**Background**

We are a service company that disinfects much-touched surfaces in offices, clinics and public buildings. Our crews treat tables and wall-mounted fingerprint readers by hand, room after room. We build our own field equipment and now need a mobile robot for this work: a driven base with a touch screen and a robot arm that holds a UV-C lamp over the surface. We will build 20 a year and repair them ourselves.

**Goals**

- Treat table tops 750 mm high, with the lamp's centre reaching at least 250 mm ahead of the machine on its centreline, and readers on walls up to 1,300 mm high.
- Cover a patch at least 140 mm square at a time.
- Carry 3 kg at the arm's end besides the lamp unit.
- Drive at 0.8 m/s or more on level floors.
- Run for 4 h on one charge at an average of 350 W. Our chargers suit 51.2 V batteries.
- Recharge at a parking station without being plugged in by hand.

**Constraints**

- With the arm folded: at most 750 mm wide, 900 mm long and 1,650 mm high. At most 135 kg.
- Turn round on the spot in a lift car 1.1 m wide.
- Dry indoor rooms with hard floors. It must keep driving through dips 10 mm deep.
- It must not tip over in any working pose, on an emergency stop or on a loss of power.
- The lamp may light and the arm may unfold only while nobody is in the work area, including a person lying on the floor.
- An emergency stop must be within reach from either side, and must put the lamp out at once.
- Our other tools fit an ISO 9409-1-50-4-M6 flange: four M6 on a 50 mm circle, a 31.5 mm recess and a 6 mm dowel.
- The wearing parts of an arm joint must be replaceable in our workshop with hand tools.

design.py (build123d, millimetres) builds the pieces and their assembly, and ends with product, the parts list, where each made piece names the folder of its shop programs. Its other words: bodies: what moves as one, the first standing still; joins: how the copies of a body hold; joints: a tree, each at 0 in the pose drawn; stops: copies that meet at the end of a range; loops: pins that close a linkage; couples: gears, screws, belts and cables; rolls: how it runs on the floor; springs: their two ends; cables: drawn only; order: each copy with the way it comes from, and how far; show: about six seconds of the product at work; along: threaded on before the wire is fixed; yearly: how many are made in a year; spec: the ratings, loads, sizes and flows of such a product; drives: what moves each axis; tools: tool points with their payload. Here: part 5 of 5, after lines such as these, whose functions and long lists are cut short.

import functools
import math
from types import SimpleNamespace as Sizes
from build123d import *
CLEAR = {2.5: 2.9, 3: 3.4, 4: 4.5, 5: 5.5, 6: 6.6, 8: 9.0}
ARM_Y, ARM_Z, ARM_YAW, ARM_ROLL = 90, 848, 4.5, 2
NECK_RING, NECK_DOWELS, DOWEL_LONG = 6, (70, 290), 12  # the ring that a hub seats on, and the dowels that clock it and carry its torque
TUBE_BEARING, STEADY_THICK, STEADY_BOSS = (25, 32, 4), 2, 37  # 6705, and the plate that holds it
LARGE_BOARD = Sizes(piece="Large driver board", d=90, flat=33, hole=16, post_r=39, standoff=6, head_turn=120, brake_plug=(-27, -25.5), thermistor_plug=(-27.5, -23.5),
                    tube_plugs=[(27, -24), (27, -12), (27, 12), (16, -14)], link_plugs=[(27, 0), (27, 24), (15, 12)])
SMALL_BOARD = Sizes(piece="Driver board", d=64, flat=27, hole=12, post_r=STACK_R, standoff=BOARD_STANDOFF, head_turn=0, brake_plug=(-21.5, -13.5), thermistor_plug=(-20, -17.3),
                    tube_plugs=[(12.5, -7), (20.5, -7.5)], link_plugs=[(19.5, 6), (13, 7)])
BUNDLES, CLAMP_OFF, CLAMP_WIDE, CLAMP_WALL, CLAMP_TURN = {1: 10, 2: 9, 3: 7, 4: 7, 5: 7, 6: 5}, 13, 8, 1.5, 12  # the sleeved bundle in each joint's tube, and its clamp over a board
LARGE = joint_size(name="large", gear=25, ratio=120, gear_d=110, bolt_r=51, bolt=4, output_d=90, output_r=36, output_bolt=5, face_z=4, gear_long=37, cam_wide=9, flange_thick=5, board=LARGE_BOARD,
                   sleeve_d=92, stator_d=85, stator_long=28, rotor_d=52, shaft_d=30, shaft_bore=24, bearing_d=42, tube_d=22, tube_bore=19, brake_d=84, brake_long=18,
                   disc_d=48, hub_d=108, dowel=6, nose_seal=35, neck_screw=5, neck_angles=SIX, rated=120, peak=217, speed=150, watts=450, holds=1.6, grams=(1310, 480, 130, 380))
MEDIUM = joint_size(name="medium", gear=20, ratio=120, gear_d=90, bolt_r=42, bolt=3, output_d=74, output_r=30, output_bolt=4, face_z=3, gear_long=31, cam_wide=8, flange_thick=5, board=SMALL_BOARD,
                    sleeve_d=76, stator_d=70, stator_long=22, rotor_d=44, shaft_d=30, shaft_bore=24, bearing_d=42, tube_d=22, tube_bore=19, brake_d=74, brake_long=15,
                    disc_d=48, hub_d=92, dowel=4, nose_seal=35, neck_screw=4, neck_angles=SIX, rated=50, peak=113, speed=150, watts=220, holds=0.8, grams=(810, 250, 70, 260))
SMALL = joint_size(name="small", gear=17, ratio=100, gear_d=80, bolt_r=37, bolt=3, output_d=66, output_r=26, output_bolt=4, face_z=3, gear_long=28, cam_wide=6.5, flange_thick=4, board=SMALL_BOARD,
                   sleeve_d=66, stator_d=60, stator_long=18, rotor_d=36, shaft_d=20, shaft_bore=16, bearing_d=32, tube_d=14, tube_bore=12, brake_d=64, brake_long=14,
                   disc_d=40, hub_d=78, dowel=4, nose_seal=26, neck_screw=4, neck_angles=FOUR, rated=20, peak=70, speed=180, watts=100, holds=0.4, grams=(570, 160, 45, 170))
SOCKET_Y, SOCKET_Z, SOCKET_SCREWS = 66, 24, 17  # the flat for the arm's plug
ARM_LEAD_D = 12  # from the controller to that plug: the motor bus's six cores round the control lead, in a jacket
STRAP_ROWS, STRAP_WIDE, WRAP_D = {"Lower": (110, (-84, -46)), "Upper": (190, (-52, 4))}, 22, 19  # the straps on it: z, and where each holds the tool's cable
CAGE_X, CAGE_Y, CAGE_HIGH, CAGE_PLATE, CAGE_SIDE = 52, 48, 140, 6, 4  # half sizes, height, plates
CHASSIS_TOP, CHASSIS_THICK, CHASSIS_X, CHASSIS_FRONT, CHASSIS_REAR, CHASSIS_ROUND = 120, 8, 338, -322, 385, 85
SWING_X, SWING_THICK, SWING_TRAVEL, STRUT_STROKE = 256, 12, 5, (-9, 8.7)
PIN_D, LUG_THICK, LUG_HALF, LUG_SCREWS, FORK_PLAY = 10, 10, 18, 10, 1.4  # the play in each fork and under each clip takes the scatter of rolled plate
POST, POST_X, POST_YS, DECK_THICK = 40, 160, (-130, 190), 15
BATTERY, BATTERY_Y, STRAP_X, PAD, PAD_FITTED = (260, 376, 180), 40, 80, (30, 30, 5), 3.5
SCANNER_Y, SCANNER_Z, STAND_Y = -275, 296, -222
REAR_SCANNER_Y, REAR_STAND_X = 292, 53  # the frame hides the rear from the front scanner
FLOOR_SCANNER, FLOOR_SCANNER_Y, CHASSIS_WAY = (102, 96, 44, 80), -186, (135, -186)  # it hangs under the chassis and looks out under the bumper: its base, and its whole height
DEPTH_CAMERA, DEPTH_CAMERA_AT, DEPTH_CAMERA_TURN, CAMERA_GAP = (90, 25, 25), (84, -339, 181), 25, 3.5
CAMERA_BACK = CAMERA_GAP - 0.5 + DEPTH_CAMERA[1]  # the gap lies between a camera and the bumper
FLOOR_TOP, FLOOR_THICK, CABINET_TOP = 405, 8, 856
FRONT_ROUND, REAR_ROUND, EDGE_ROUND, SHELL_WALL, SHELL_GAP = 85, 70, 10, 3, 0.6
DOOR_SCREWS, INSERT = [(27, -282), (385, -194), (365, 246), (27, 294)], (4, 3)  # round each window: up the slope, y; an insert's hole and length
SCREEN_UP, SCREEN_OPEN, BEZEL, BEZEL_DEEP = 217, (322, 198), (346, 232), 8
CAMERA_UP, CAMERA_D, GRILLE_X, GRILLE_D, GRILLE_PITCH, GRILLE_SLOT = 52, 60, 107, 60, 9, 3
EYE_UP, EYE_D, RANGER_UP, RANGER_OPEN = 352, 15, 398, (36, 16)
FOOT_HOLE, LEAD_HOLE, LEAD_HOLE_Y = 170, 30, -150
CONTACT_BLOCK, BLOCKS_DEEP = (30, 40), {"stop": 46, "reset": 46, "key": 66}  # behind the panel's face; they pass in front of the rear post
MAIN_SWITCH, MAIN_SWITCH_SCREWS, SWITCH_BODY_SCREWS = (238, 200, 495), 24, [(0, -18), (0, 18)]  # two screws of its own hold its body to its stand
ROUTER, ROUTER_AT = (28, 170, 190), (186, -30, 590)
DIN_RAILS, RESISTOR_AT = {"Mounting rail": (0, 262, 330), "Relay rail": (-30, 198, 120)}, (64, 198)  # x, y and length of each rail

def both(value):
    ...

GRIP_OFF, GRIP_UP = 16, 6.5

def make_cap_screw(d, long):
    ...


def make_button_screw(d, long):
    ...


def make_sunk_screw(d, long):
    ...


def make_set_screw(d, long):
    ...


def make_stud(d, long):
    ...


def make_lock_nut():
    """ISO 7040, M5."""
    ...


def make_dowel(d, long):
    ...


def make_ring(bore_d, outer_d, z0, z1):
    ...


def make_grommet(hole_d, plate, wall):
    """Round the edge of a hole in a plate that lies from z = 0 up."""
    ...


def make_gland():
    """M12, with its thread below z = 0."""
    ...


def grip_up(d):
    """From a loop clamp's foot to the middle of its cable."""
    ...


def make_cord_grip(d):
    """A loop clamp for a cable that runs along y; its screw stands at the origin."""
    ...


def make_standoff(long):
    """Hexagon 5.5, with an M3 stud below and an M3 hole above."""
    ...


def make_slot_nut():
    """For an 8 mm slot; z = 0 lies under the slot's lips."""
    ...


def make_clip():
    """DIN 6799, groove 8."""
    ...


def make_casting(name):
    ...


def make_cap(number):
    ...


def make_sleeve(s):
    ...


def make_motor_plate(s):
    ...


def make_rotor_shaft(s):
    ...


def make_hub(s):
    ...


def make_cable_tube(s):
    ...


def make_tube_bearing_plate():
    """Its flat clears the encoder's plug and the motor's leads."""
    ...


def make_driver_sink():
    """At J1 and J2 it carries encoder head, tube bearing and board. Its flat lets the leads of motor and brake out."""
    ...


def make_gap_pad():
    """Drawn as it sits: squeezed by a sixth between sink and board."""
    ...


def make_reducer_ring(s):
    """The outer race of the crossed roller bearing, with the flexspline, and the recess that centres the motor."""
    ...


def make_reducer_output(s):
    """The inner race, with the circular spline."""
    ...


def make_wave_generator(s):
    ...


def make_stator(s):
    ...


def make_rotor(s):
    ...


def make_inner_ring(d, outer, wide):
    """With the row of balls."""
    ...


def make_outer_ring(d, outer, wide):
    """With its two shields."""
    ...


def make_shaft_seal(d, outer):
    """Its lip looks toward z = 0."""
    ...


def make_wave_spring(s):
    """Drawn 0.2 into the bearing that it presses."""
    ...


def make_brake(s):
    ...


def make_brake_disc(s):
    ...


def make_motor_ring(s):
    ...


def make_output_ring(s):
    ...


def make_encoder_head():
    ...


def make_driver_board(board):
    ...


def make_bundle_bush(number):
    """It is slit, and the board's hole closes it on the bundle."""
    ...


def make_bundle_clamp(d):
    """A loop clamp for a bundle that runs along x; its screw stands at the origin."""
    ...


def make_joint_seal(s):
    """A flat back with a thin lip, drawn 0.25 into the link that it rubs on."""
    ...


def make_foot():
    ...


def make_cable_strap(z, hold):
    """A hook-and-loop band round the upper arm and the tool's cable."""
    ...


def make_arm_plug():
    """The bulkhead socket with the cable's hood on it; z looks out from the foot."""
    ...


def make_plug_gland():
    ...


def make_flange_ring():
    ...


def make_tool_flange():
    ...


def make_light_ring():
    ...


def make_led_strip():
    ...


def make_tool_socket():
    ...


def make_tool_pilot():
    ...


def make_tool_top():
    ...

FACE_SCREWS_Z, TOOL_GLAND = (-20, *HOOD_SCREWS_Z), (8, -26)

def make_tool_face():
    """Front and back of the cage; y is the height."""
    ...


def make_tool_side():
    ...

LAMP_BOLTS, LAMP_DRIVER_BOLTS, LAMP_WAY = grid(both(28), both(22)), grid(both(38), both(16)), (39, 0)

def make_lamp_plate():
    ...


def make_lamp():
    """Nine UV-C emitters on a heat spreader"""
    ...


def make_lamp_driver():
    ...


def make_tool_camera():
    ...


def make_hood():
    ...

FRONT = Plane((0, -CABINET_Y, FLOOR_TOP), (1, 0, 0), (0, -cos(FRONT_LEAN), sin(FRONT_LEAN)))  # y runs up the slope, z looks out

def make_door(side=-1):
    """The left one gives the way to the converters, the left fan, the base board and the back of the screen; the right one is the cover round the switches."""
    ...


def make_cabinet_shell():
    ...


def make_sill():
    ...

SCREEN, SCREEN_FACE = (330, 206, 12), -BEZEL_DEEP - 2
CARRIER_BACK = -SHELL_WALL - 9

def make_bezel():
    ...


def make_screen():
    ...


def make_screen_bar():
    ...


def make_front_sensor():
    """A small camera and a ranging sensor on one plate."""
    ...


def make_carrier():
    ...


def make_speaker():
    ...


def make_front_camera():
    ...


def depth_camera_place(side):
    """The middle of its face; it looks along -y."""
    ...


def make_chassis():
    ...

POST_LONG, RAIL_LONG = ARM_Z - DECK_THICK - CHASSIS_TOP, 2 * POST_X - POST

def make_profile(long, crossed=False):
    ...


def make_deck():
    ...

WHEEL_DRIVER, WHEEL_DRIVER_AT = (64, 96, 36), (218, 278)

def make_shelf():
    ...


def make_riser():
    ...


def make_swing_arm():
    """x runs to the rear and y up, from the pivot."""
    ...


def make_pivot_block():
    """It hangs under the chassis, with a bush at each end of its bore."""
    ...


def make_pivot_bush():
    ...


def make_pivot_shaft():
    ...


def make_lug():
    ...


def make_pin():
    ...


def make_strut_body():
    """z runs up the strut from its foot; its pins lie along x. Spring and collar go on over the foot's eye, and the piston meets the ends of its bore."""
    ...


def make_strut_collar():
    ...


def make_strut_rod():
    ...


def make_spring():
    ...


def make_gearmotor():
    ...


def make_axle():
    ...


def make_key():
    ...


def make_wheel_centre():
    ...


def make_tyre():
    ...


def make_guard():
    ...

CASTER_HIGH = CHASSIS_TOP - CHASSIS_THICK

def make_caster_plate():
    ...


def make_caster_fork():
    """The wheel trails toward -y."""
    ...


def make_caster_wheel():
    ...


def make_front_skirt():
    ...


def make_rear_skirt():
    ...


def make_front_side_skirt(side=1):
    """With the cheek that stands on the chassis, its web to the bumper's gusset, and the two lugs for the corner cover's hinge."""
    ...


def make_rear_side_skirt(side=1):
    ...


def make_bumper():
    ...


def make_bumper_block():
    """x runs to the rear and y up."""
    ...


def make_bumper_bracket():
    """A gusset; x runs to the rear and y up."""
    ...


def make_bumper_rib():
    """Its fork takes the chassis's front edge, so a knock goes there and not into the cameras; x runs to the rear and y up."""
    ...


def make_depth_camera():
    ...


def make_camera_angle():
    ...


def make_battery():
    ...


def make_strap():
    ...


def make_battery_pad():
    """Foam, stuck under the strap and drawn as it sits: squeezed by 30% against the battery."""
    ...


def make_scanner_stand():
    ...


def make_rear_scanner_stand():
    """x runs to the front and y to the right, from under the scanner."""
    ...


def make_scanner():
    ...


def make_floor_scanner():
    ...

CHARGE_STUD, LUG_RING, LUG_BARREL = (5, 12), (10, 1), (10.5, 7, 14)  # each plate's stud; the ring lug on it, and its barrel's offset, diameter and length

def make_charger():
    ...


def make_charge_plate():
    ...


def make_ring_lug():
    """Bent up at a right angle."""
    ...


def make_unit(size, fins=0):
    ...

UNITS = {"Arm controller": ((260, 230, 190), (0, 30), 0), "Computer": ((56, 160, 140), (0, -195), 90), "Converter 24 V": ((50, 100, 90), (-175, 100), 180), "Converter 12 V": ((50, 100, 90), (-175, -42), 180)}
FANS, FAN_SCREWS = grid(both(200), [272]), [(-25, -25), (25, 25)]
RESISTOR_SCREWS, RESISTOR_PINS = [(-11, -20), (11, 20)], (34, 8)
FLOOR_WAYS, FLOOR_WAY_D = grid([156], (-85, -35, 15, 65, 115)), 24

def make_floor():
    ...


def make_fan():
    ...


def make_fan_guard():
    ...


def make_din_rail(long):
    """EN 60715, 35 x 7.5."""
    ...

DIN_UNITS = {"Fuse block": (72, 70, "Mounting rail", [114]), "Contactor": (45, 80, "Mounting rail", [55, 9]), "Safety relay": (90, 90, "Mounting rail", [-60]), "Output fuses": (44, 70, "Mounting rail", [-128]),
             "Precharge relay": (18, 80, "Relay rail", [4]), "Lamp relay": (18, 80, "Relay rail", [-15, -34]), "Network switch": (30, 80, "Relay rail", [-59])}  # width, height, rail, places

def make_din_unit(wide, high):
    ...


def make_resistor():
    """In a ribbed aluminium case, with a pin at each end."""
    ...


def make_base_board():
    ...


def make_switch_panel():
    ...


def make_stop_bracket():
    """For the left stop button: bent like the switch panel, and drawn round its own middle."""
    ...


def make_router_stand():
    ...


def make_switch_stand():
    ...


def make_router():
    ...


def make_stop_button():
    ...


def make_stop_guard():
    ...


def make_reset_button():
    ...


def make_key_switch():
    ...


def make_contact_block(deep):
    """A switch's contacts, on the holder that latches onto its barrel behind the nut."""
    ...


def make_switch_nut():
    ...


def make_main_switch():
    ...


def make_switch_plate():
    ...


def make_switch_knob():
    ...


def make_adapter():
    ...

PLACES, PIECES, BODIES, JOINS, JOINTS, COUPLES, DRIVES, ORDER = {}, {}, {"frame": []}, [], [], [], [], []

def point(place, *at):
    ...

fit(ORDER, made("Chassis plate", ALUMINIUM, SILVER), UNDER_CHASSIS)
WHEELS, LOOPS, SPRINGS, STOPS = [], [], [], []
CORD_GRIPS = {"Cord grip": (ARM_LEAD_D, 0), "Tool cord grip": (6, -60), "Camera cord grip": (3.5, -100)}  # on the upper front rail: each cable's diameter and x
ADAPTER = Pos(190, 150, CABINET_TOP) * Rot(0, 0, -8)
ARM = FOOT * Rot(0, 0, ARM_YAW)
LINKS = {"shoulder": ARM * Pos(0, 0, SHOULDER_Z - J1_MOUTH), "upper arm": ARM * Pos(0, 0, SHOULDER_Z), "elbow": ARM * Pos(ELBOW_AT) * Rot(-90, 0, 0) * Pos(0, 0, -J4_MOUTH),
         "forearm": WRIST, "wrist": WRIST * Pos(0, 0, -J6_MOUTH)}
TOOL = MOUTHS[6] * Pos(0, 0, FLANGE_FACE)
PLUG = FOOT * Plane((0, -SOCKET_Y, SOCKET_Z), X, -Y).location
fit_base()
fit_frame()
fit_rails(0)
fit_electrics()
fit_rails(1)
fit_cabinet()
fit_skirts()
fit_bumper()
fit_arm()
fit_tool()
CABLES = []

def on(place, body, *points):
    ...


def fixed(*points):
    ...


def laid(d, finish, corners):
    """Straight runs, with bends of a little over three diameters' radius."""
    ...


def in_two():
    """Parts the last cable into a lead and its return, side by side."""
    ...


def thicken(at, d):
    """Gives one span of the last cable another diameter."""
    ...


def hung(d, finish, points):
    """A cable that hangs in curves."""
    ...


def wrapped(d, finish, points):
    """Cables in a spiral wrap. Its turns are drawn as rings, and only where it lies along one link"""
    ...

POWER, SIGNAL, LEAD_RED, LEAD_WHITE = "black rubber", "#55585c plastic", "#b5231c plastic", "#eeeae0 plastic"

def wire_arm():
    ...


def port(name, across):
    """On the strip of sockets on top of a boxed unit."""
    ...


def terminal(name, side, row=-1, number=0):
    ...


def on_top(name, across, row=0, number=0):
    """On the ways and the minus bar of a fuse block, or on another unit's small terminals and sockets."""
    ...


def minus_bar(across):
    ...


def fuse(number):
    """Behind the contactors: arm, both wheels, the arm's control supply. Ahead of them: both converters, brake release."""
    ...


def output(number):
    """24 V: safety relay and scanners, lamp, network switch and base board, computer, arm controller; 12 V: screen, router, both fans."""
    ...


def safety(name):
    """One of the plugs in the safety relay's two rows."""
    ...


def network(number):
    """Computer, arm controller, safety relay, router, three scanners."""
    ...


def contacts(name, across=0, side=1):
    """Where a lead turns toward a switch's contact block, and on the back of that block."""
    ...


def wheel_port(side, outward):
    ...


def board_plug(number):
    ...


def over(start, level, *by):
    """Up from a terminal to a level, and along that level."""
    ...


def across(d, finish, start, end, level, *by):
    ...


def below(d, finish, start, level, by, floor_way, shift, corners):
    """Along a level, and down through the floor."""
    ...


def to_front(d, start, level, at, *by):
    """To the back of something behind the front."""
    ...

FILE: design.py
def wire_power():
    x, y, z = MAIN_SWITCH
    plug, (way_x, way_y) = (25, BATTERY_Y + 140, CHASSIS_TOP + BATTERY[2] + 11), FLOOR_WAYS[4]
    laid(7, LEAD_RED, fixed(plug, (90, *plug[1:]), (way_x, way_y - 4, plug[2] + 12), (way_x, way_y - 4, z), (x - 30, way_y - 4, z), (x - 30, y - 36, z)))
    laid(7, POWER, fixed((plug[0], plug[1] + 16, plug[2]), (100, plug[1] + 16, plug[2]), (way_x, way_y + 4, plug[2] + 14), (way_x, way_y + 4, 625), *over(minus_bar(18), 625, (116, 160))[::-1]))
    across(7, POWER, minus_bar(-18), port("Arm controller", -45), 650)
    laid(7, LEAD_RED, fixed(*over((x - 32, y, z + 28), 575, (x - 32, 250), terminal("Fuse block", 1)), terminal("Fuse block", 1)))
    across(7, LEAD_RED, terminal("Fuse block", 1, 1), terminal("Contactor", -1), 530)
    across(7, LEAD_RED, terminal("Contactor", -1, 1), terminal("Contactor", 1, -1, 1), 535)
    across(7, LEAD_RED, terminal("Contactor", -1, -1, 1), terminal("Fuse block", -1), 550)
    across(7, LEAD_RED, fuse(0), port("Arm controller", -60), 640)
    pins = [(RESISTOR_AT[0], RESISTOR_AT[1] + v, FLOOR_TOP + RESISTOR_PINS[1]) for v in both(RESISTOR_PINS[0] - 2)]
    across(3, LEAD_RED, terminal("Contactor", 1, -1, 1), pins[1], 500)
    across(3, LEAD_RED, pins[0], terminal("Precharge relay", 1), 495)
    across(3, LEAD_RED, terminal("Precharge relay", -1), terminal("Contactor", -1, -1, 1), 500)
    for k, name in enumerate(("Converter 24 V", "Converter 12 V")):
        across(5, LEAD_RED, fuse(4 + k), port(name, -12), 610 + 10 * k, (-110, 150))
        across(5, POWER, minus_bar(-10 + 6 * k), port(name, -17), 632 + 10 * k, (-110, 160))
        across(5, LEAD_RED, port(name, 8), terminal("Output fuses", 1 - 2 * k), 612 + 10 * k, (-120, 145))
        across(5, POWER, port(name, 14), on_top("Output fuses", 5 - 10 * k), 628 + 10 * k, (-118, 152))
    for side in both(1):
        at = point(PLACES["Ring lug"][side > 0], LUG_BARREL[0], 0, LUG_BARREL[2] / 3)
        laid(5, LEAD_RED if side > 0 else POWER, fixed(at, (at[0], 238, at[2]), (at[0], 238, plug[2]), (at[0], BATTERY_Y + 165, plug[2])))
        below(5, LEAD_RED, fuse(1 + (side > 0)), 650, [(110, 120)], 3, (-3.6, 3.6 * side), [(side * 110, 120, 330), (side * 110, 240, 330), (wheel_port(side, 0)[0], 240, 330), wheel_port(side, 0)])
        below(5, POWER, minus_bar(7 + 3 * side), 660, [(104, 120)], 3, (3.6, 3.6 * side), [(side * 118, 120, 322), (side * 118, 240, 322), (wheel_port(side, 8)[0], 240, 322), wheel_port(side, 8)])
        below(3, SIGNAL, board_plug(1 + (side > 0)), 660, [(-110, -180), (-100, -90)], 2, (0, 5 * side), [(side * 100, 100, 340), (side * 100, 240, 340), (wheel_port(side, -16)[0], 240, 340), wheel_port(side, -16)])
        motor = on(PLACES["Cable gland"][side < 0], f"{'right' if side > 0 else 'left'} swing arm", (0, 0, 40), (0, 0, 22), (0, 0, -10))
        hung(6, POWER, fixed(wheel_port(side, 16), (side * 233, 232, 262), (side * 226, 190, 276), (side * 212, 120, 250), (side * 202, 52, 205)) + motor)


def to_switch(d, finish, start, level, name, across=0, side=1):
    corners = contacts(name, across, side)
    laid(d, finish, fixed(*over(start, level, corners[0]), *corners))


def wire_safety():
    across(3, POWER, output(0), safety("supply"), 525)
    for k, name in enumerate(("reset", "key")):
        to_switch(3, SIGNAL, safety(name), 667 - 5 * k, name, -12)
        in_two()
    x, y, z = safety("stop")
    for level, v in ((672, -12), (677, 12)):  # each channel runs to the right stop button, under the deck to the left one, and back
        right, left = [contacts("stop", 0.75 * v, side) for side in (1, -1)]
        to_switch(1.4, LEAD_RED, (x + 2, y + v / 12, z), level, "stop", v)
        laid(1.4, LEAD_RED, fixed(*right[::-1], (*right[0][:2], 800), (*left[0][:2], 800), *left))
        to_switch(1.4, POWER, (x, y + v / 12, z), level, "stop", v, -1)
    across(4, SIGNAL, safety("arm"), port("Arm controller", -90), 630)
    for number in (0, 1):
        across(2, SIGNAL, safety(f"contactor {number + 1}"), terminal("Contactor", 1, 1, number), 515 + 6 * number)
        across(2, SIGNAL, safety(f"lamp {number + 1}"), terminal("Lamp relay", 1, 1, number), 510 + 4 * number)
    across(2, SIGNAL, safety("precharge"), terminal("Precharge relay", 1, 1), 518)
    for check, units in (("contactor", [("Contactor", 0), ("Contactor", 1), ("Precharge relay", 0)]), ("lamp", [("Lamp relay", 0), ("Lamp relay", 1)])):
        ends = [safety(f"{check} check out"), *[on_top(name, 0, row, number) for name, number in units for row in both(1)], safety(f"{check} check in")]
        for k, (start, end) in enumerate(zip(ends[::2], ends[1::2])):
            across(1.4, LEAD_WHITE, start, end, 502 + 2 * k)
    across(3, POWER, output(1), terminal("Lamp relay", 1), 505)
    across(3, POWER, terminal("Lamp relay", -1), terminal("Lamp relay", -1, -1, 1), 480)
    rear_face, (way_x, way_y) = FLOOR_SCANNER[1] / 2, CHASSIS_WAY
    for row, name in enumerate(("floor", "front", "rear")):
        for k, start in enumerate((safety(f"{name} scanner"), safety(f"{name} fields"), network(4 + row))):
            x, y, low = 10 - 10 * k, way_y + 4 - 4 * k, CASTER_HIGH - FLOOR_SCANNER[2] / 2
            corners = ([(112, -95, 315), (112, -160, 315), (way_x, y, 315), (way_x, y, low), (FLOOR_SCANNER[0] / 2, y, low)],
                       [(x, -90, 325), (x, SCANNER_Y + rear_face, 325)], [(x, 40, 335), (x, REAR_SCANNER_Y - rear_face, 335)])[row]
            below(3, SIGNAL, start, 684 + 4 * (3 * row + k), [], 1, (4 * row - 4, 4 * k - 4), corners)
    for k, start in enumerate((fuse(3), fuse(6), port("Arm controller", 90))):
        to_switch(2, LEAD_RED, start, 640 + 4 * k, "key", 5 * k - 7)
    for side, label in ((-1, "left"), (1, "right")):
        turn, end = contacts("key", 10 + 2 * side)
        x, y = FLOOR_WAYS[2][0] + 5 * side, FLOOR_WAYS[2][1]
        laid(2, LEAD_RED, fixed(end, *over(turn, 625, (x, y)), (x, y, 348), (side * 92, 100, 348), (side * 92, 240, 348), (wheel_port(side, -8)[0], 240, 348), wheel_port(side, -8)))
        below(3, SIGNAL, safety(f"{label} wheel"), 654, [], 2, (3.8 * side, 3.8 * side), [(side * 84, 100, 353), (side * 84, 240, 353), (wheel_port(side, -22)[0], 240, 353), wheel_port(side, -22)])


def wire_controls():
    across(3, POWER, output(2), terminal("Network switch", -1, 1), 520)
    for k, end in enumerate((board_plug(0), port("Computer", -14))):
        across(3, POWER, output(2 + k), end, 614 + 5 * k, (-115, -60), (-115, -170))
    across(3, POWER, output(4), port("Arm controller", -104), 624)
    for k, start in enumerate((port("Computer", -5), port("Arm controller", -20), terminal("Safety relay", -1))):
        across(4, LEAD_WHITE, start, network(k), (670, 680, 530)[k])
    across(3, SIGNAL, port("Computer", 2), board_plug(3), 580)
    for k, (x, y) in enumerate(FANS):
        across(2, POWER, output(8 - k), (x, y, FLOOR_TOP + 17), 540 if x < 0 else 580)
        in_two()
    back = SCREEN_FACE - SCREEN[2]
    to_front(3, output(5), 630, (-100, SCREEN_UP, back), (-110, -90))
    to_front(4, port("Computer", 8), 615, (100, SCREEN_UP - 10, back))
    to_front(3, port("Computer", 14), 700, (0, EYE_UP + 10, CARRIER_BACK - 2), (20, -170))
    laid(3, POWER, fixed(*over(port("Computer", -18), 575, (70, -236)), (70, -245, 470)) + on(FRONT.location, "frame", (26, CAMERA_UP, CARRIER_BACK - 12)))
    for k, x in enumerate(both(GRILLE_X)):
        laid(2, LEAD_RED, fixed(*over(board_plug(4 + k), 450, (-110, -245))) + on(FRONT.location, "frame", (x + 8, CAMERA_UP, CARRIER_BACK - 38), (x + 8, CAMERA_UP, CARRIER_BACK - 26)))
        in_two()
    for side in both(1):
        behind = [point(depth_camera_place(side), side * 36, CAMERA_BACK + out, 0) for out in (40, 0)]
        below(3, POWER, port("Computer", 18), 622, [(110, -85)], 0, (0, 5 * side), [(side * 100, -130, 318), (side * 100, -200, 318), (side * 100, -200, DEPTH_CAMERA_AT[2]), *behind])
    x, y, z = ROUTER_AT[0] + 10, ROUTER_AT[1], ROUTER_AT[2] - ROUTER[2] / 2
    for k, start in enumerate((output(6), network(3))):
        loops = ([(165, 70, 640), (205, 78, 590), (226, 62, 520), (232, 5, 470), (232, -60, 480), (232, -120, 530), (232, -170, 500), (230, -150, 445), (216, -80, 432), (x, y - 20, 465)],
                 [(165, 90, 640), (200, 96, 590), (226, 76, 500), (238, 30, 452), (240, -45, 472), (240, -100, 540), (238, -60, 578), (236, 0, 545), (228, 50, 480), (212, 30, 440), (x, y + 25, 465)])[k]
        hung(4, LEAD_WHITE, fixed(start, (*start[:2], 560), (-70 + 25 * k, 200 - 25 * k, 680 - 15 * k), (0, 40 + 70 * k, 690), *loops, (x, loops[-1][1], z)))


def wire_deck():
    y, top, grip_y = LEAD_HOLE_Y, CABINET_TOP, POST_YS[0] - POST / 2 - grip_up(ARM_LEAD_D)
    start = port("Arm controller", 0)
    laid(ARM_LEAD_D, POWER, fixed(start, (0, start[1], 670), (0, grip_y, 695), (0, grip_y, 795), (0, y - 2, ARM_Z + SOCKET_Z)) + on(PLUG, "frame", (0, 0, 74)))
    for k, lying in enumerate(([(26, -70, top + 9), (62, 0, top + 14), (84, 66, top + 34), (96, 92, top + 40), (106, 116, top + 40), (120, 148, top + 36)], [(34, -95, top + 5), (80, -30, top + 4), (104, 60, top + 5), (108, 134, top + 14)])):
        start = port("Computer", 11 + 5 * k)
        lead = fixed(start, (*start[:2], 650), (24, y - 22, 780), (9, y - 7 + 7 * k, top - 8), (9, y - 2 + 7 * k, top + 5), (12, y + 20 + 7 * k, top + 13), *lying) + on(ADAPTER, "frame", (-45, 0, 32 - 16 * k), (-27, 0, 32 - 16 * k))
        hung(4, POWER, lead)
        if not k:
            thicken(9, 13)  # its ferrite


def wire_tool():
    """The lamp's lead and the camera's USB cable leave the cabinet side by side, and go on in a spiral wrap."""
    y, top, grip_y, deck, inboard = LEAD_HOLE_Y, CABINET_TOP, POST_YS[0] - POST / 2 - GRIP_UP, on(ARM, "frame", (-30, -160, 18), (-44, -128, 22)), []
    starts = {"Tool cord grip": (terminal("Lamp relay", 1, -1, 1), 600, [(100, 700), (-60, 790)]), "Camera cord grip": (port("Computer", -10), 600, [(-110, 670), (-70, 750)])}
    for k, (grip, (start, level, by)) in enumerate(starts.items()):  # between each grip and the hole hangs a loop that pays out 200 as J1 turns
        x, v = CORD_GRIPS[grip][1], y - 5 * k
        loop = [(x, grip_y, 778), (x, grip_y, 758), (x, grip_y, 738), (x, grip_y - 8, 660), (-44 - 14 * k, v - 24, 628 - 12 * k), (-18, v - 28, 660), (-16, v - 22, 760)]
        inboard.append(fixed(start, (*start[:2], level), *[(x, *at) for at in by], (x, -128, 810), *loop, (2.5 * k - 9.5, v - 4, top - 10), (2.5 * k - 9.5, v + 2, top + 5), (-12 - 3 * k, v + 30, top + 18)) + deck[:1])
    upper = functools.partial(on, LINKS["upper arm"], "upper arm")
    lower_eye, upper_eye = [(*hold, z + STRAP_WIDE / 2) for z, hold in STRAP_ROWS.values()]
    wrap = deck[1:] + on(ARM, "frame", (-98, -108, 58)) + upper((-138, -102, -25), (-118, -78, 52), lower_eye, upper_eye, (-42, 50, 285), (-70, 82, 385))
    wrap += on(LINKS["upper arm"], "elbow", (-62, 56, 454), (-54, -8, 478), (-72, -88, 448)) + on(LINKS["upper arm"], "forearm", (-90, -165, 360), (-82, -275, 322))
    wrap += on(LINKS["upper arm"], "wrist", (-110, -345, 262), (-112, -420, 222)) + on(TOOL, "flange", (-52, -116, -50), (-6, -104, -30), (TOOL_GLAND[0], -CAGE_Y - 22, TOOL_GLAND[1]))
    wrapped(WRAP_D, POWER, wrap)
    face = -CAGE_Y + CAGE_PLATE
    hung(6, POWER, inboard[0] + wrap)
    laid(3.5, POWER, wrap[-1:] + on(TOOL, "flange", (TOOL_GLAND[0], -28, TOOL_GLAND[1]), (TOOL_GLAND[0], -18, CAGE_PLATE - CAGE_HIGH + 100)))
    hung(3.5, "#d9b8b8 plastic", inboard[1] + wrap[:-1] + on(TOOL, "flange", (8, -80, -26), (26, -64, -34), (33, -58, -58), (32, face - 3, -86), (37, -26, -100), (39, -4, -116), (*LAMP_WAY, -130), (*LAMP_WAY, -145), (36, -8, -158), (29, -24, -159), (13, -36, -147)))
    laid(2, LEAD_RED, on(TOOL, "flange", (0, 0, CAGE_PLATE - CAGE_HIGH), (0, 0, -CAGE_HIGH)))
    in_two()
    hung(1.5, LEAD_RED, on(TOOL, "flange", (30, -27, -42), (33, face - 3, -44), (40, -56, -60), (36, -54, -84), (34, face - 3, -97), (38, -34, -112), (42, -30, CAGE_PLATE - CAGE_HIGH)))


wire_arm()
wire_power()
wire_safety()
wire_controls()
wire_deck()
wire_tool()


def copies(piece, shape):
    return [place * shape for place in PLACES[piece]]


if __name__ == "__main__":
    assembly = Compound(children=[
        *copies("Chassis plate", make_chassis()),  # Chassis plate
        *copies("Lug", make_lug()),  # Lug
        *copies("Pivot block", make_pivot_block()),  # Pivot block
        *copies("Pivot bush", make_pivot_bush()),  # Pivot bush
        *copies("Pivot shaft", make_pivot_shaft()),  # Pivot shaft
        *copies("Swing arm", make_swing_arm()),  # Swing arm
        *copies("Bush", make_ring(PIN_D + 0.03, PIN_D + 2.04, 0, SWING_THICK)),  # Bush
        *copies("Gearmotor", make_gearmotor()),  # Gearmotor
        *copies("Gearmotor shaft", make_axle()),  # Gearmotor shaft
        *copies("Cable gland", make_gland()),  # Cable gland
        *copies("Key", make_key()),  # Key
        *copies("Wheel centre", make_wheel_centre()),  # Wheel centre
        *copies("Tyre", make_tyre()),  # Tyre
        *copies("Wheel washer", make_ring(CLEAR[6], 28, 0, 3)),  # Wheel washer
        *copies("Clevis pin", make_pin()),  # Clevis pin
        *copies("Strut body", make_strut_body()),  # Strut body
        *copies("Strut spring", make_spring()),  # Strut spring
        *copies("Strut collar", make_strut_collar()),  # Strut collar
        *copies("Strut rod", make_strut_rod()),  # Strut rod
        *copies("Wheel guard", make_guard()),  # Wheel guard
        *copies("Bumper block", make_bumper_block()),  # Bumper block
        *copies("Caster plate", make_caster_plate()),  # Caster plate
        *copies("Caster fork", make_caster_fork()),  # Caster fork
        *copies("Caster wheel", make_caster_wheel()),  # Caster wheel
        *copies("Battery", make_battery()),  # Battery
        *copies("Battery strap", make_strap()),  # Battery strap
        *copies("Battery pad", make_battery_pad()),  # Battery pad
        *copies("Charging block", make_charger()),  # Charging block
        *copies("Charging plate", make_charge_plate()),  # Charging plate
        *copies("Charging stud", make_stud(*CHARGE_STUD)),  # Charging stud
        *copies("Ring lug", make_ring_lug()),  # Ring lug
        *copies("Lock nut M5", make_lock_nut()),  # Lock nut M5
        *copies("Camera angle", make_camera_angle()),  # Camera angle
        *copies("Depth camera", make_depth_camera()),  # Depth camera
        *copies("Scanner stand", make_scanner_stand()),  # Scanner stand
        *copies("Rear scanner stand", make_rear_scanner_stand()),  # Rear scanner stand
        *copies("Laser scanner", make_scanner()),  # Laser scanner
        *copies("Floor scanner", make_floor_scanner()),  # Floor scanner
        *copies("Riser", make_riser()),  # Riser
        *copies("Rear shelf", make_shelf()),  # Rear shelf
        *copies("Wheel driver", make_unit(WHEEL_DRIVER, 6)),  # Wheel driver
        *copies("Post", make_profile(POST_LONG, True)),  # Post
        *copies("Rail", make_profile(RAIL_LONG)),  # Rail
        *copies("Post washer", make_ring(CLEAR[8], 28, 0, 3)),  # Post washer
        *copies("Slot nut", make_slot_nut()),  # Slot nut
        *copies("Cabinet floor", make_floor()),  # Cabinet floor
        *copies("Floor grommet", make_grommet(FLOOR_WAY_D, FLOOR_THICK, 2.5)),  # Floor grommet
        *copies("Arm controller", make_unit(UNITS["Arm controller"][0], 18)),  # Arm controller
        *copies("Computer", make_unit(UNITS["Computer"][0], 4)),  # Computer
        *copies("Converter 24 V", make_unit(UNITS["Converter 24 V"][0], 3)),  # Converter 24 V
        *copies("Converter 12 V", make_unit(UNITS["Converter 12 V"][0], 3)),  # Converter 12 V
        *copies("Fan", make_fan()),  # Fan
        *copies("Fan guard", make_fan_guard()),  # Fan guard
        *copies("Mounting rail", make_din_rail(DIN_RAILS["Mounting rail"][2])),  # Mounting rail
        *copies("Relay rail", make_din_rail(DIN_RAILS["Relay rail"][2])),  # Relay rail
        *copies("Precharge resistor", make_resistor()),  # Precharge resistor
        *copies("Precharge relay", make_din_unit(*DIN_UNITS["Precharge relay"][:2])),  # Precharge relay
        *copies("Fuse block", make_din_unit(*DIN_UNITS["Fuse block"][:2])),  # Fuse block
        *copies("Contactor", make_din_unit(*DIN_UNITS["Contactor"][:2])),  # Contactor
        *copies("Safety relay", make_din_unit(*DIN_UNITS["Safety relay"][:2])),  # Safety relay
        *copies("Lamp relay", make_din_unit(*DIN_UNITS["Lamp relay"][:2])),  # Lamp relay
        *copies("Output fuses", make_din_unit(*DIN_UNITS["Output fuses"][:2])),  # Output fuses
        *copies("Network switch", make_din_unit(*DIN_UNITS["Network switch"][:2])),  # Network switch
        *copies("Base board", make_base_board()),  # Base board
        *copies("Router stand", make_router_stand()),  # Router stand
        *copies("Router", make_router()),  # Router
        *copies("Switch stand", make_switch_stand()),  # Switch stand
        *copies("Main switch", make_main_switch()),  # Main switch
        *copies("Sill", make_sill()),  # Sill
        *copies("Cord grip", make_cord_grip(CORD_GRIPS["Cord grip"][0])),  # Cord grip
        *copies("Tool cord grip", make_cord_grip(CORD_GRIPS["Tool cord grip"][0])),  # Tool cord grip
        *copies("Camera cord grip", make_cord_grip(CORD_GRIPS["Camera cord grip"][0])),  # Camera cord grip
        *copies("Arm deck", make_deck()),  # Arm deck
        *copies("Cabinet shell", make_cabinet_shell()),  # Cabinet shell
        *copies("Door insert", make_ring(3, INSERT[0] + 0.1, -INSERT[1], 0)),  # Door insert
        *copies("Lead grommet", make_grommet(LEAD_HOLE, SHELL_WALL, 1.5)),  # Lead grommet
        *copies("Cabinet door", make_door()),  # Cabinet door
        *copies("Right cover", make_door(1)),  # Right cover
        *copies("Bezel", make_bezel()),  # Bezel
        *copies("Screen", make_screen()),  # Screen
        *copies("Screen bar", make_screen_bar()),  # Screen bar
        *copies("Front sensor", make_front_sensor()),  # Front sensor
        *copies("Speaker carrier", make_carrier()),  # Speaker carrier
        *copies("Speaker", make_speaker()),  # Speaker
        *copies("Front camera", make_front_camera()),  # Front camera
        *copies("Switch plate", make_switch_plate()),  # Switch plate
        *copies("Switch knob", make_switch_knob()),  # Switch knob
        *copies("Switch panel", make_switch_panel()),  # Switch panel
        *copies("Stop bracket", make_stop_bracket()),  # Stop bracket
        *copies("Stop guard", make_stop_guard()),  # Stop guard
        *copies("Stop button", make_stop_button()),  # Stop button
        *copies("Switch nut", make_switch_nut()),  # Switch nut
        *copies("Reset button", make_reset_button()),  # Reset button
        *copies("Key switch", make_key_switch()),  # Key switch
        *copies("Stop contacts", make_contact_block(BLOCKS_DEEP["stop"])),  # Stop contacts
        *copies("Reset contacts", make_contact_block(BLOCKS_DEEP["reset"])),  # Reset contacts
        *copies("Key contacts", make_contact_block(BLOCKS_DEEP["key"])),  # Key contacts
        *copies("Adapter", make_adapter()),  # Adapter
        *copies("Rear skirt", make_rear_skirt()),  # Rear skirt
        *copies("Right rear skirt", make_rear_side_skirt(1)),  # Right rear skirt
        *copies("Left rear skirt", make_rear_side_skirt(-1)),  # Left rear skirt
        *copies("Front skirt", make_front_skirt()),  # Front skirt
        *copies("Right front skirt", make_front_side_skirt(1)),  # Right front skirt
        *copies("Left front skirt", make_front_side_skirt(-1)),  # Left front skirt
        *copies("Bumper", make_bumper()),  # Bumper
        *copies("Bumper bracket", make_bumper_bracket()),  # Bumper bracket
        *copies("Bumper rib", make_bumper_rib()),  # Bumper rib
        *copies("Foot", make_foot()),  # Foot
        *copies("Arm plug", make_arm_plug()),  # Arm plug

        *copies("Arm plug gland", make_plug_gland()),  # Arm plug gland
        *copies("Shoulder housing", make_casting("shoulder")),  # Shoulder housing
        *copies("Large motor sleeve", make_sleeve(LARGE)),  # Large motor sleeve
        *copies("Large stator", make_stator(LARGE)),  # Large stator
        *copies("Wave spring 6806", make_wave_spring(LARGE)),  # Wave spring 6806
        *copies("Large rotor shaft", make_rotor_shaft(LARGE)),  # Large rotor shaft
        *copies("Large rotor", make_rotor(LARGE)),  # Large rotor
        *copies("Bearing 6806 inner ring", make_inner_ring(*LARGE.bearing)),  # Bearing 6806 inner ring
        *copies("Bearing 6806 outer ring", make_outer_ring(*LARGE.bearing)),  # Bearing 6806 outer ring
        *copies("Large motor plate", make_motor_plate(LARGE)),  # Large motor plate
        *copies("Shaft seal 30", make_shaft_seal(LARGE.shaft_d, LARGE.shaft_d + 8)),  # Shaft seal 30
        *copies("Large reducer ring", make_reducer_ring(LARGE)),  # Large reducer ring
        *copies("Large reducer output", make_reducer_output(LARGE)),  # Large reducer output
        *copies("Large wave generator", make_wave_generator(LARGE)),  # Large wave generator
        *copies("Large reducer seal", make_shaft_seal(LARGE.nose_d, LARGE.nose_seal)),  # Large reducer seal
        *copies("Large brake", make_brake(LARGE)),  # Large brake
        *copies("Large brake disc", make_brake_disc(LARGE)),  # Large brake disc
        *copies("Large motor encoder ring", make_motor_ring(LARGE)),  # Large motor encoder ring
        *copies("Large cable tube", make_cable_tube(LARGE)),  # Large cable tube
        *copies("Large output encoder ring", make_output_ring(LARGE)),  # Large output encoder ring
        *copies("Encoder head", make_encoder_head()),  # Encoder head
        *copies("Tube bearing plate", make_tube_bearing_plate()),  # Tube bearing plate
        *copies("Bearing 6705 inner ring", make_inner_ring(*TUBE_BEARING)),  # Bearing 6705 inner ring
        *copies("Bearing 6705 outer ring", make_outer_ring(*TUBE_BEARING)),  # Bearing 6705 outer ring
        *copies("Driver board", make_driver_board(SMALL_BOARD)),  # Driver board
        *copies("Large driver board", make_driver_board(LARGE_BOARD)),  # Large driver board
        *copies("Driver sink", make_driver_sink()),  # Driver sink
        *copies("Gap pad", make_gap_pad()),  # Gap pad
        *copies("Bundle bush 10", make_bundle_bush(1)),  # Bundle bush 10
        *copies("Bundle bush 9", make_bundle_bush(2)),  # Bundle bush 9
        *copies("Bundle bush 7", make_bundle_bush(3)),  # Bundle bush 7
        *copies("Bundle bush 5", make_bundle_bush(6)),  # Bundle bush 5
        *copies("Bundle clamp 9", make_bundle_clamp(BUNDLES[2])),  # Bundle clamp 9
        *copies("Bundle clamp 7", make_bundle_clamp(BUNDLES[3])),  # Bundle clamp 7
        *copies("Large joint seal", make_joint_seal(LARGE)),  # Large joint seal
        *copies("Large hub", make_hub(LARGE)),  # Large hub
        *copies("Upper arm housing", make_casting("upper arm")),  # Upper arm housing
        *copies("Medium motor sleeve", make_sleeve(MEDIUM)),  # Medium motor sleeve
        *copies("Medium stator", make_stator(MEDIUM)),  # Medium stator
        *copies("Medium rotor shaft", make_rotor_shaft(MEDIUM)),  # Medium rotor shaft
        *copies("Medium rotor", make_rotor(MEDIUM)),  # Medium rotor
        *copies("Medium motor plate", make_motor_plate(MEDIUM)),  # Medium motor plate
        *copies("Medium reducer ring", make_reducer_ring(MEDIUM)),  # Medium reducer ring
        *copies("Medium reducer output", make_reducer_output(MEDIUM)),  # Medium reducer output
        *copies("Medium wave generator", make_wave_generator(MEDIUM)),  # Medium wave generator
        *copies("Medium reducer seal", make_shaft_seal(MEDIUM.nose_d, MEDIUM.nose_seal)),  # Medium reducer seal
        *copies("Medium brake", make_brake(MEDIUM)),  # Medium brake
        *copies("Medium brake disc", make_brake_disc(MEDIUM)),  # Medium brake disc
        *copies("Medium motor encoder ring", make_motor_ring(MEDIUM)),  # Medium motor encoder ring
        *copies("Medium cable tube", make_cable_tube(MEDIUM)),  # Medium cable tube
        *copies("Medium output encoder ring", make_output_ring(MEDIUM)),  # Medium output encoder ring
        *copies("Medium joint seal", make_joint_seal(MEDIUM)),  # Medium joint seal
        *copies("Medium hub", make_hub(MEDIUM)),  # Medium hub
        *copies("Elbow housing", make_casting("elbow")),  # Elbow housing
        *copies("Small motor sleeve", make_sleeve(SMALL)),  # Small motor sleeve
        *copies("Small stator", make_stator(SMALL)),  # Small stator
        *copies("Wave spring 6804", make_wave_spring(SMALL)),  # Wave spring 6804
        *copies("Small rotor shaft", make_rotor_shaft(SMALL)),  # Small rotor shaft
        *copies("Small rotor", make_rotor(SMALL)),  # Small rotor
        *copies("Bearing 6804 inner ring", make_inner_ring(*SMALL.bearing)),  # Bearing 6804 inner ring
        *copies("Bearing 6804 outer ring", make_outer_ring(*SMALL.bearing)),  # Bearing 6804 outer ring
        *copies("Small motor plate", make_motor_plate(SMALL)),  # Small motor plate
        *copies("Shaft seal 20", make_shaft_seal(SMALL.shaft_d, SMALL.shaft_d + 8)),  # Shaft seal 20
        *copies("Small reducer ring", make_reducer_ring(SMALL)),  # Small reducer ring
        *copies("Small reducer output", make_reducer_output(SMALL)),  # Small reducer output
        *copies("Small wave generator", make_wave_generator(SMALL)),  # Small wave generator
        *copies("Small reducer seal", make_shaft_seal(SMALL.nose_d, SMALL.nose_seal)),  # Small reducer seal
        *copies("Small brake", make_brake(SMALL)),  # Small brake
        *copies("Small brake disc", make_brake_disc(SMALL)),  # Small brake disc
        *copies("Small motor encoder ring", make_motor_ring(SMALL)),  # Small motor encoder ring
        *copies("Small cable tube", make_cable_tube(SMALL)),  # Small cable tube
        *copies("Small output encoder ring", make_output_ring(SMALL)),  # Small output encoder ring
        *copies("Small joint seal", make_joint_seal(SMALL)),  # Small joint seal
        *copies("Small hub", make_hub(SMALL)),  # Small hub
        *copies("Forearm housing", make_casting("forearm")),  # Forearm housing
        *copies("Wrist housing", make_casting("wrist")),  # Wrist housing
        *copies("Flange ring", make_flange_ring()),  # Flange ring
        *copies("Light strip", make_led_strip()),  # Light strip
        *copies("Light ring", make_light_ring()),  # Light ring
        *copies("Tool socket", make_tool_socket()),  # Tool socket
        *copies("J1 cap", make_cap(1)),  # J1 cap
        *copies("J2 cap", make_cap(2)),  # J2 cap
        *copies("J3 cap", make_cap(3)),  # J3 cap
        *copies("J4 cap", make_cap(4)),  # J4 cap
        *copies("J5 cap", make_cap(5)),  # J5 cap
        *copies("J6 cap", make_cap(6)),  # J6 cap
        *copies("Tool flange", make_tool_flange()),  # Tool flange
        *copies("Lower cable strap", make_cable_strap(*STRAP_ROWS["Lower"])),  # Lower cable strap
        *copies("Upper cable strap", make_cable_strap(*STRAP_ROWS["Upper"])),  # Upper cable strap
        *copies("Tool pilot", make_tool_pilot()),  # Tool pilot
        *copies("Tool top plate", make_tool_top()),  # Tool top plate
        *copies("Lamp plate", make_lamp_plate()),  # Lamp plate
        *copies("Lamp grommet", make_grommet(8, CAGE_PLATE, 1.5)),  # Lamp grommet
        *copies("Lead bush", make_ring(4.2, 8, 0, CAGE_PLATE)),  # Lead bush
        *copies("Lamp driver", make_lamp_driver()),  # Lamp driver
        *copies("Lamp", make_lamp()),  # Lamp
        *copies("Tool camera", make_tool_camera()),  # Tool camera
        *copies("Tool side plate", make_tool_side()),  # Tool side plate
        *copies("Tool face plate", make_tool_face()),  # Tool face plate
        *copies("Tool hood", make_hood()),  # Tool hood
        *copies("Button screw M3x6", make_button_screw(3, 6)),  # Button screw M3x6
        *copies("Button screw M3x10", make_button_screw(3, 10)),  # Button screw M3x10
        *copies("Button screw M3x12", make_button_screw(3, 12)),  # Button screw M3x12
        *copies("Button screw M4x8", make_button_screw(4, 8)),  # Button screw M4x8
        *copies("Button screw M4x12", make_button_screw(4, 12)),  # Button screw M4x12
        *copies("Button screw M4x16", make_button_screw(4, 16)),  # Button screw M4x16
        *copies("Button screw M5x10", make_button_screw(5, 10)),  # Button screw M5x10
        *copies("Button screw M5x16", make_button_screw(5, 16)),  # Button screw M5x16
        *copies("Button screw M6x12", make_button_screw(6, 12)),  # Button screw M6x12
        *copies("Button screw M6x16", make_button_screw(6, 16)),  # Button screw M6x16
        *copies("Cap screw M3x6", make_cap_screw(3, 6)),  # Cap screw M3x6
        *copies("Cap screw M3x8", make_cap_screw(3, 8)),  # Cap screw M3x8
        *copies("Cap screw M3x10", make_cap_screw(3, 10)),  # Cap screw M3x10
        *copies("Cap screw M3x12", make_cap_screw(3, 12)),  # Cap screw M3x12
        *copies("Cap screw M3x30", make_cap_screw(3, 30)),  # Cap screw M3x30
        *copies("Cap screw M3x35", make_cap_screw(3, 35)),  # Cap screw M3x35
        *copies("Cap screw M3x40", make_cap_screw(3, 40)),  # Cap screw M3x40
        *copies("Cap screw M4x6", make_cap_screw(4, 6)),  # Cap screw M4x6
        *copies("Cap screw M4x8", make_cap_screw(4, 8)),  # Cap screw M4x8
        *copies("Cap screw M4x10", make_cap_screw(4, 10)),  # Cap screw M4x10
        *copies("Cap screw M4x16", make_cap_screw(4, 16)),  # Cap screw M4x16
        *copies("Cap screw M4x25", make_cap_screw(4, 25)),  # Cap screw M4x25
        *copies("Cap screw M4x40", make_cap_screw(4, 40)),  # Cap screw M4x40
        *copies("Cap screw M4x45", make_cap_screw(4, 45)),  # Cap screw M4x45
        *copies("Cap screw M5x10", make_cap_screw(5, 10)),  # Cap screw M5x10
        *copies("Cap screw M5x16", make_cap_screw(5, 16)),  # Cap screw M5x16
        *copies("Cap screw M6x16", make_cap_screw(6, 16)),  # Cap screw M6x16
        *copies("Cap screw M6x20", make_cap_screw(6, 20)),  # Cap screw M6x20
        *copies("Cap screw M8x25", make_cap_screw(8, 25)),  # Cap screw M8x25
        *copies("Cap screw M8x60", make_cap_screw(8, 60)),  # Cap screw M8x60
        *copies("Clip", make_clip()),  # Clip
        *copies("Dowel", make_dowel(6, DOWEL_LONG)),  # Dowel
        *copies("Dowel 4", make_dowel(4, DOWEL_LONG)),  # Dowel 4
        *copies("Pan plastic screw 3x10", make_button_screw(3, 10)),  # Pan plastic screw 3x10
        *copies("Set screw M2.5x3", make_set_screw(2.5, 3)),  # Set screw M2.5x3
        *copies("Set screw M3x3", make_set_screw(3, 3)),  # Set screw M3x3
        *copies("Set screw M3x4", make_set_screw(3, 4)),  # Set screw M3x4
        *copies("Standoff 6", make_standoff(6)),  # Standoff 6
        *copies("Standoff 8", make_standoff(8)),  # Standoff 8
        *copies("Standoff 10", make_standoff(10)),  # Standoff 10
        *copies("Sunk plastic screw 3x10", make_sunk_screw(3, 10)),  # Sunk plastic screw 3x10
        *copies("Sunk plastic screw 3x12", make_sunk_screw(3, 12)),  # Sunk plastic screw 3x12
        *copies("Sunk screw M3x6", make_sunk_screw(3, 6)),  # Sunk screw M3x6
        *copies("Sunk screw M3x8", make_sunk_screw(3, 8)),  # Sunk screw M3x8
        *copies("Sunk screw M3x10", make_sunk_screw(3, 10)),  # Sunk screw M3x10
        *copies("Sunk screw M3x12", make_sunk_screw(3, 12)),  # Sunk screw M3x12
        *copies("Sunk screw M4x12", make_sunk_screw(4, 12)),  # Sunk screw M4x12
        *copies("Sunk screw M5x16", make_sunk_screw(5, 16)),  # Sunk screw M5x16
        *copies("Sunk screw M8x30", make_sunk_screw(8, 30)),  # Sunk screw M8x30
    ])

product = {
    "name": "Mobile disinfection manipulator",
    "yearly": 20,
    "pieces": PIECES,
    "bodies": BODIES,
    "joins": JOINS,
    "joints": JOINTS,
    "stops": STOPS,
    "loops": LOOPS,
    "couples": COUPLES,
    "springs": SPRINGS,
    # Rated torque: the motor at 3000 rpm through its gear at 70%, or less, and under the gear's limit for average torque (140, 64 and 51 N m); peak: the gear's limit. The base speeds up and brakes at 1 m/s2
    # Every stop is of category 1: the motors ramp the arm down in 0.5 s and the base in 1 s, and the brakes close on joints that stand. The controller holds the tool to 1 m/s, so all castors stay loaded
    "drives": DRIVES,
    "rolls": {"along": [0, -1, 0], "wheels": WHEELS},
    "tools": [{"on": "Tool hood-1", "at": point(TOOL, 0, 0, -CAGE_HIGH), "payload_kg": 3}],  # 5 kg at the flange, less the tool
    # Supply rails. Red and black cables of 7, 5 and 3 mm are single cores, plus and minus; a cable that is drawn alone holds its own return
    #   51.2 V, 63 A: the battery, through the main switch to the fuse block, and back from its minus bar (7 mm, 16 mm2); the docking plates' studs feed the battery's charge port (5 mm), whose diode keeps them dead
    #   51.2 V switched: two contactors in series, then a 40 A fuse to the arm controller (7 mm; 28 A rated, 62 A for the second in which all joints peak) and 15 A to each wheel driver (5 mm; 6 A, 20 A peak)
    #   Precharge: the first contactor closes without current; a relay puts 10 ohm across the second (3 mm; 5 A), which closes 0.5 s later on less than 4 V, so under its 80 A
    #   51.2 V motor bus: three branches of 2.5 mm2, each on a slow 15 A fuse in the arm controller, which suits the plugs, by the 12 mm lead and the foot's plug: J1 (9 A, 16 A peak), J2 (the same), and J3 to J6 (10 A, 30 A peak) from XT30 to XT30
    #   51.2 V control supply, 1.3 A: the boards' logic and brakes, in the control lead with CAN; nothing leads from it to a motor's bridge. It comes from the key switch (2 mm): in the middle, to run, from a 2 A fuse
    #     behind the contactors; held to the right, to free the arm, from one ahead of them, which opens one brake at a time against shorted windings. Only to the left does the key open the wheels' brakes.
    #     Out of the middle the safety relay keeps both contactors open, so no motor has a supply while a brake is opened by hand
    #   24 V, 8 A: a converter on a 5 A fuse, to the output fuses (5 mm): 2 A safety relay and scanners, 2 A lamp, 1 A network switch and base board, 4 A computer, 2 A the arm controller's logic (3 mm each)
    #   12 V, 12 A: a converter on a 5 A fuse, to the output fuses (5 mm): 2 A screen, 2 A router (3 and 4 mm), 1 A each fan (two leads)
    # What drives or reads each part
    #   Joint motors J1 to J6: three half bridges on the joint's driver board (three leads of 1.5 mm2 to its screw terminal); brakes: the board's brake switch (1 mm), on when the control supply is off
    #   Each winding's thermistor (1 mm white lead) and one at the bridges: the board, which lowers the current from 110 and 90 C. At 9 A a large board loses 3 W, which its pad and sink carry off with 10 K
    #   Motor and output encoders: the board's serial input (1 mm white lead); the boards: the arm controller, by the control lead (3.2 mm) from board to board, ended by the J6 board's 120 ohm
    #   Light ring (1.5 mm) and the spare tool socket (3 mm: CAN, and 12 V on a 0.75 A fuse): the J6 board's tool plug
    #   Wheel motors with their encoders and brakes: the wheel drivers (6 mm hybrid cable), commanded by the base board over CAN (3 mm)
    #   Lamp: the lamp driver (two leads, and a red one to its thermistor), whose 24 V comes only through two lamp relays in series (6 mm, in the spiral wrap), each on its own output of the safety relay (2 mm)
    #   The safety relay's inputs: two channels, each through both stop buttons in series, reset button and key switch (two leads each), two outputs of each scanner (3 mm, with its 24 V), the arm's safe position (4 mm), each wheel's safe speed (3 mm),
    #     and two loops (1.4 mm white) through the break contacts of contactors and precharge relay, and of both lamp relays: a welded contact blocks the next start
    #   Its outputs: those five coils (2 mm), the arm's safe stop, each wheel driver's safe torque off, and the scanners' field sets (3 mm). After a stop the lamp is out at once, the arm's torque in 0.6 s, the contactors in 1.1 s
    #   Field sets: travel, with the arm folded, 0.9 m ahead; creeping and backing, under 0.1 m/s, 0.1 m; work, with the wheels' torque off, 3 m up to the taught contour of the wall or table.
    #     Only the last lets the arm unfold and the lamp light, and only in the sector ahead that the floor scanner sweeps, 50 mm up, for someone who lies there
    #   Scanners, router, safety relay and arm controller: the network switch; cameras (the tool's by 3.5 mm in the spiral wrap), screen and base board: the computer's USB and HDMI; speakers: the base board's amplifiers (two leads each)
    "cables": CABLES,
    "order": ORDER,
    "show": [
        {"move": {"roll": 400}, "seconds": 1.6},
        {"move": {"J1": 60, "J2": 20, "J3": -25, "J4": 20, "J5": -85, "J6": 110}, "seconds": 1.4},
        {"light": True, "seconds": 0.4},
        {"move": {"J1": 25, "J2": 42, "J3": -32, "J4": 0, "J5": -10, "J6": 30}, "seconds": 1.1},
        {"move": {"J1": -55, "J6": -110}, "seconds": 1.3},
        {"move": {"J1": 0, "J2": 0, "J3": 0, "J5": 0, "J6": 0}, "seconds": 1.1},
    ],
    "spec": {"grams": 125000, "volts": 51.2, "watts": 350, "run_hours": 4},
}
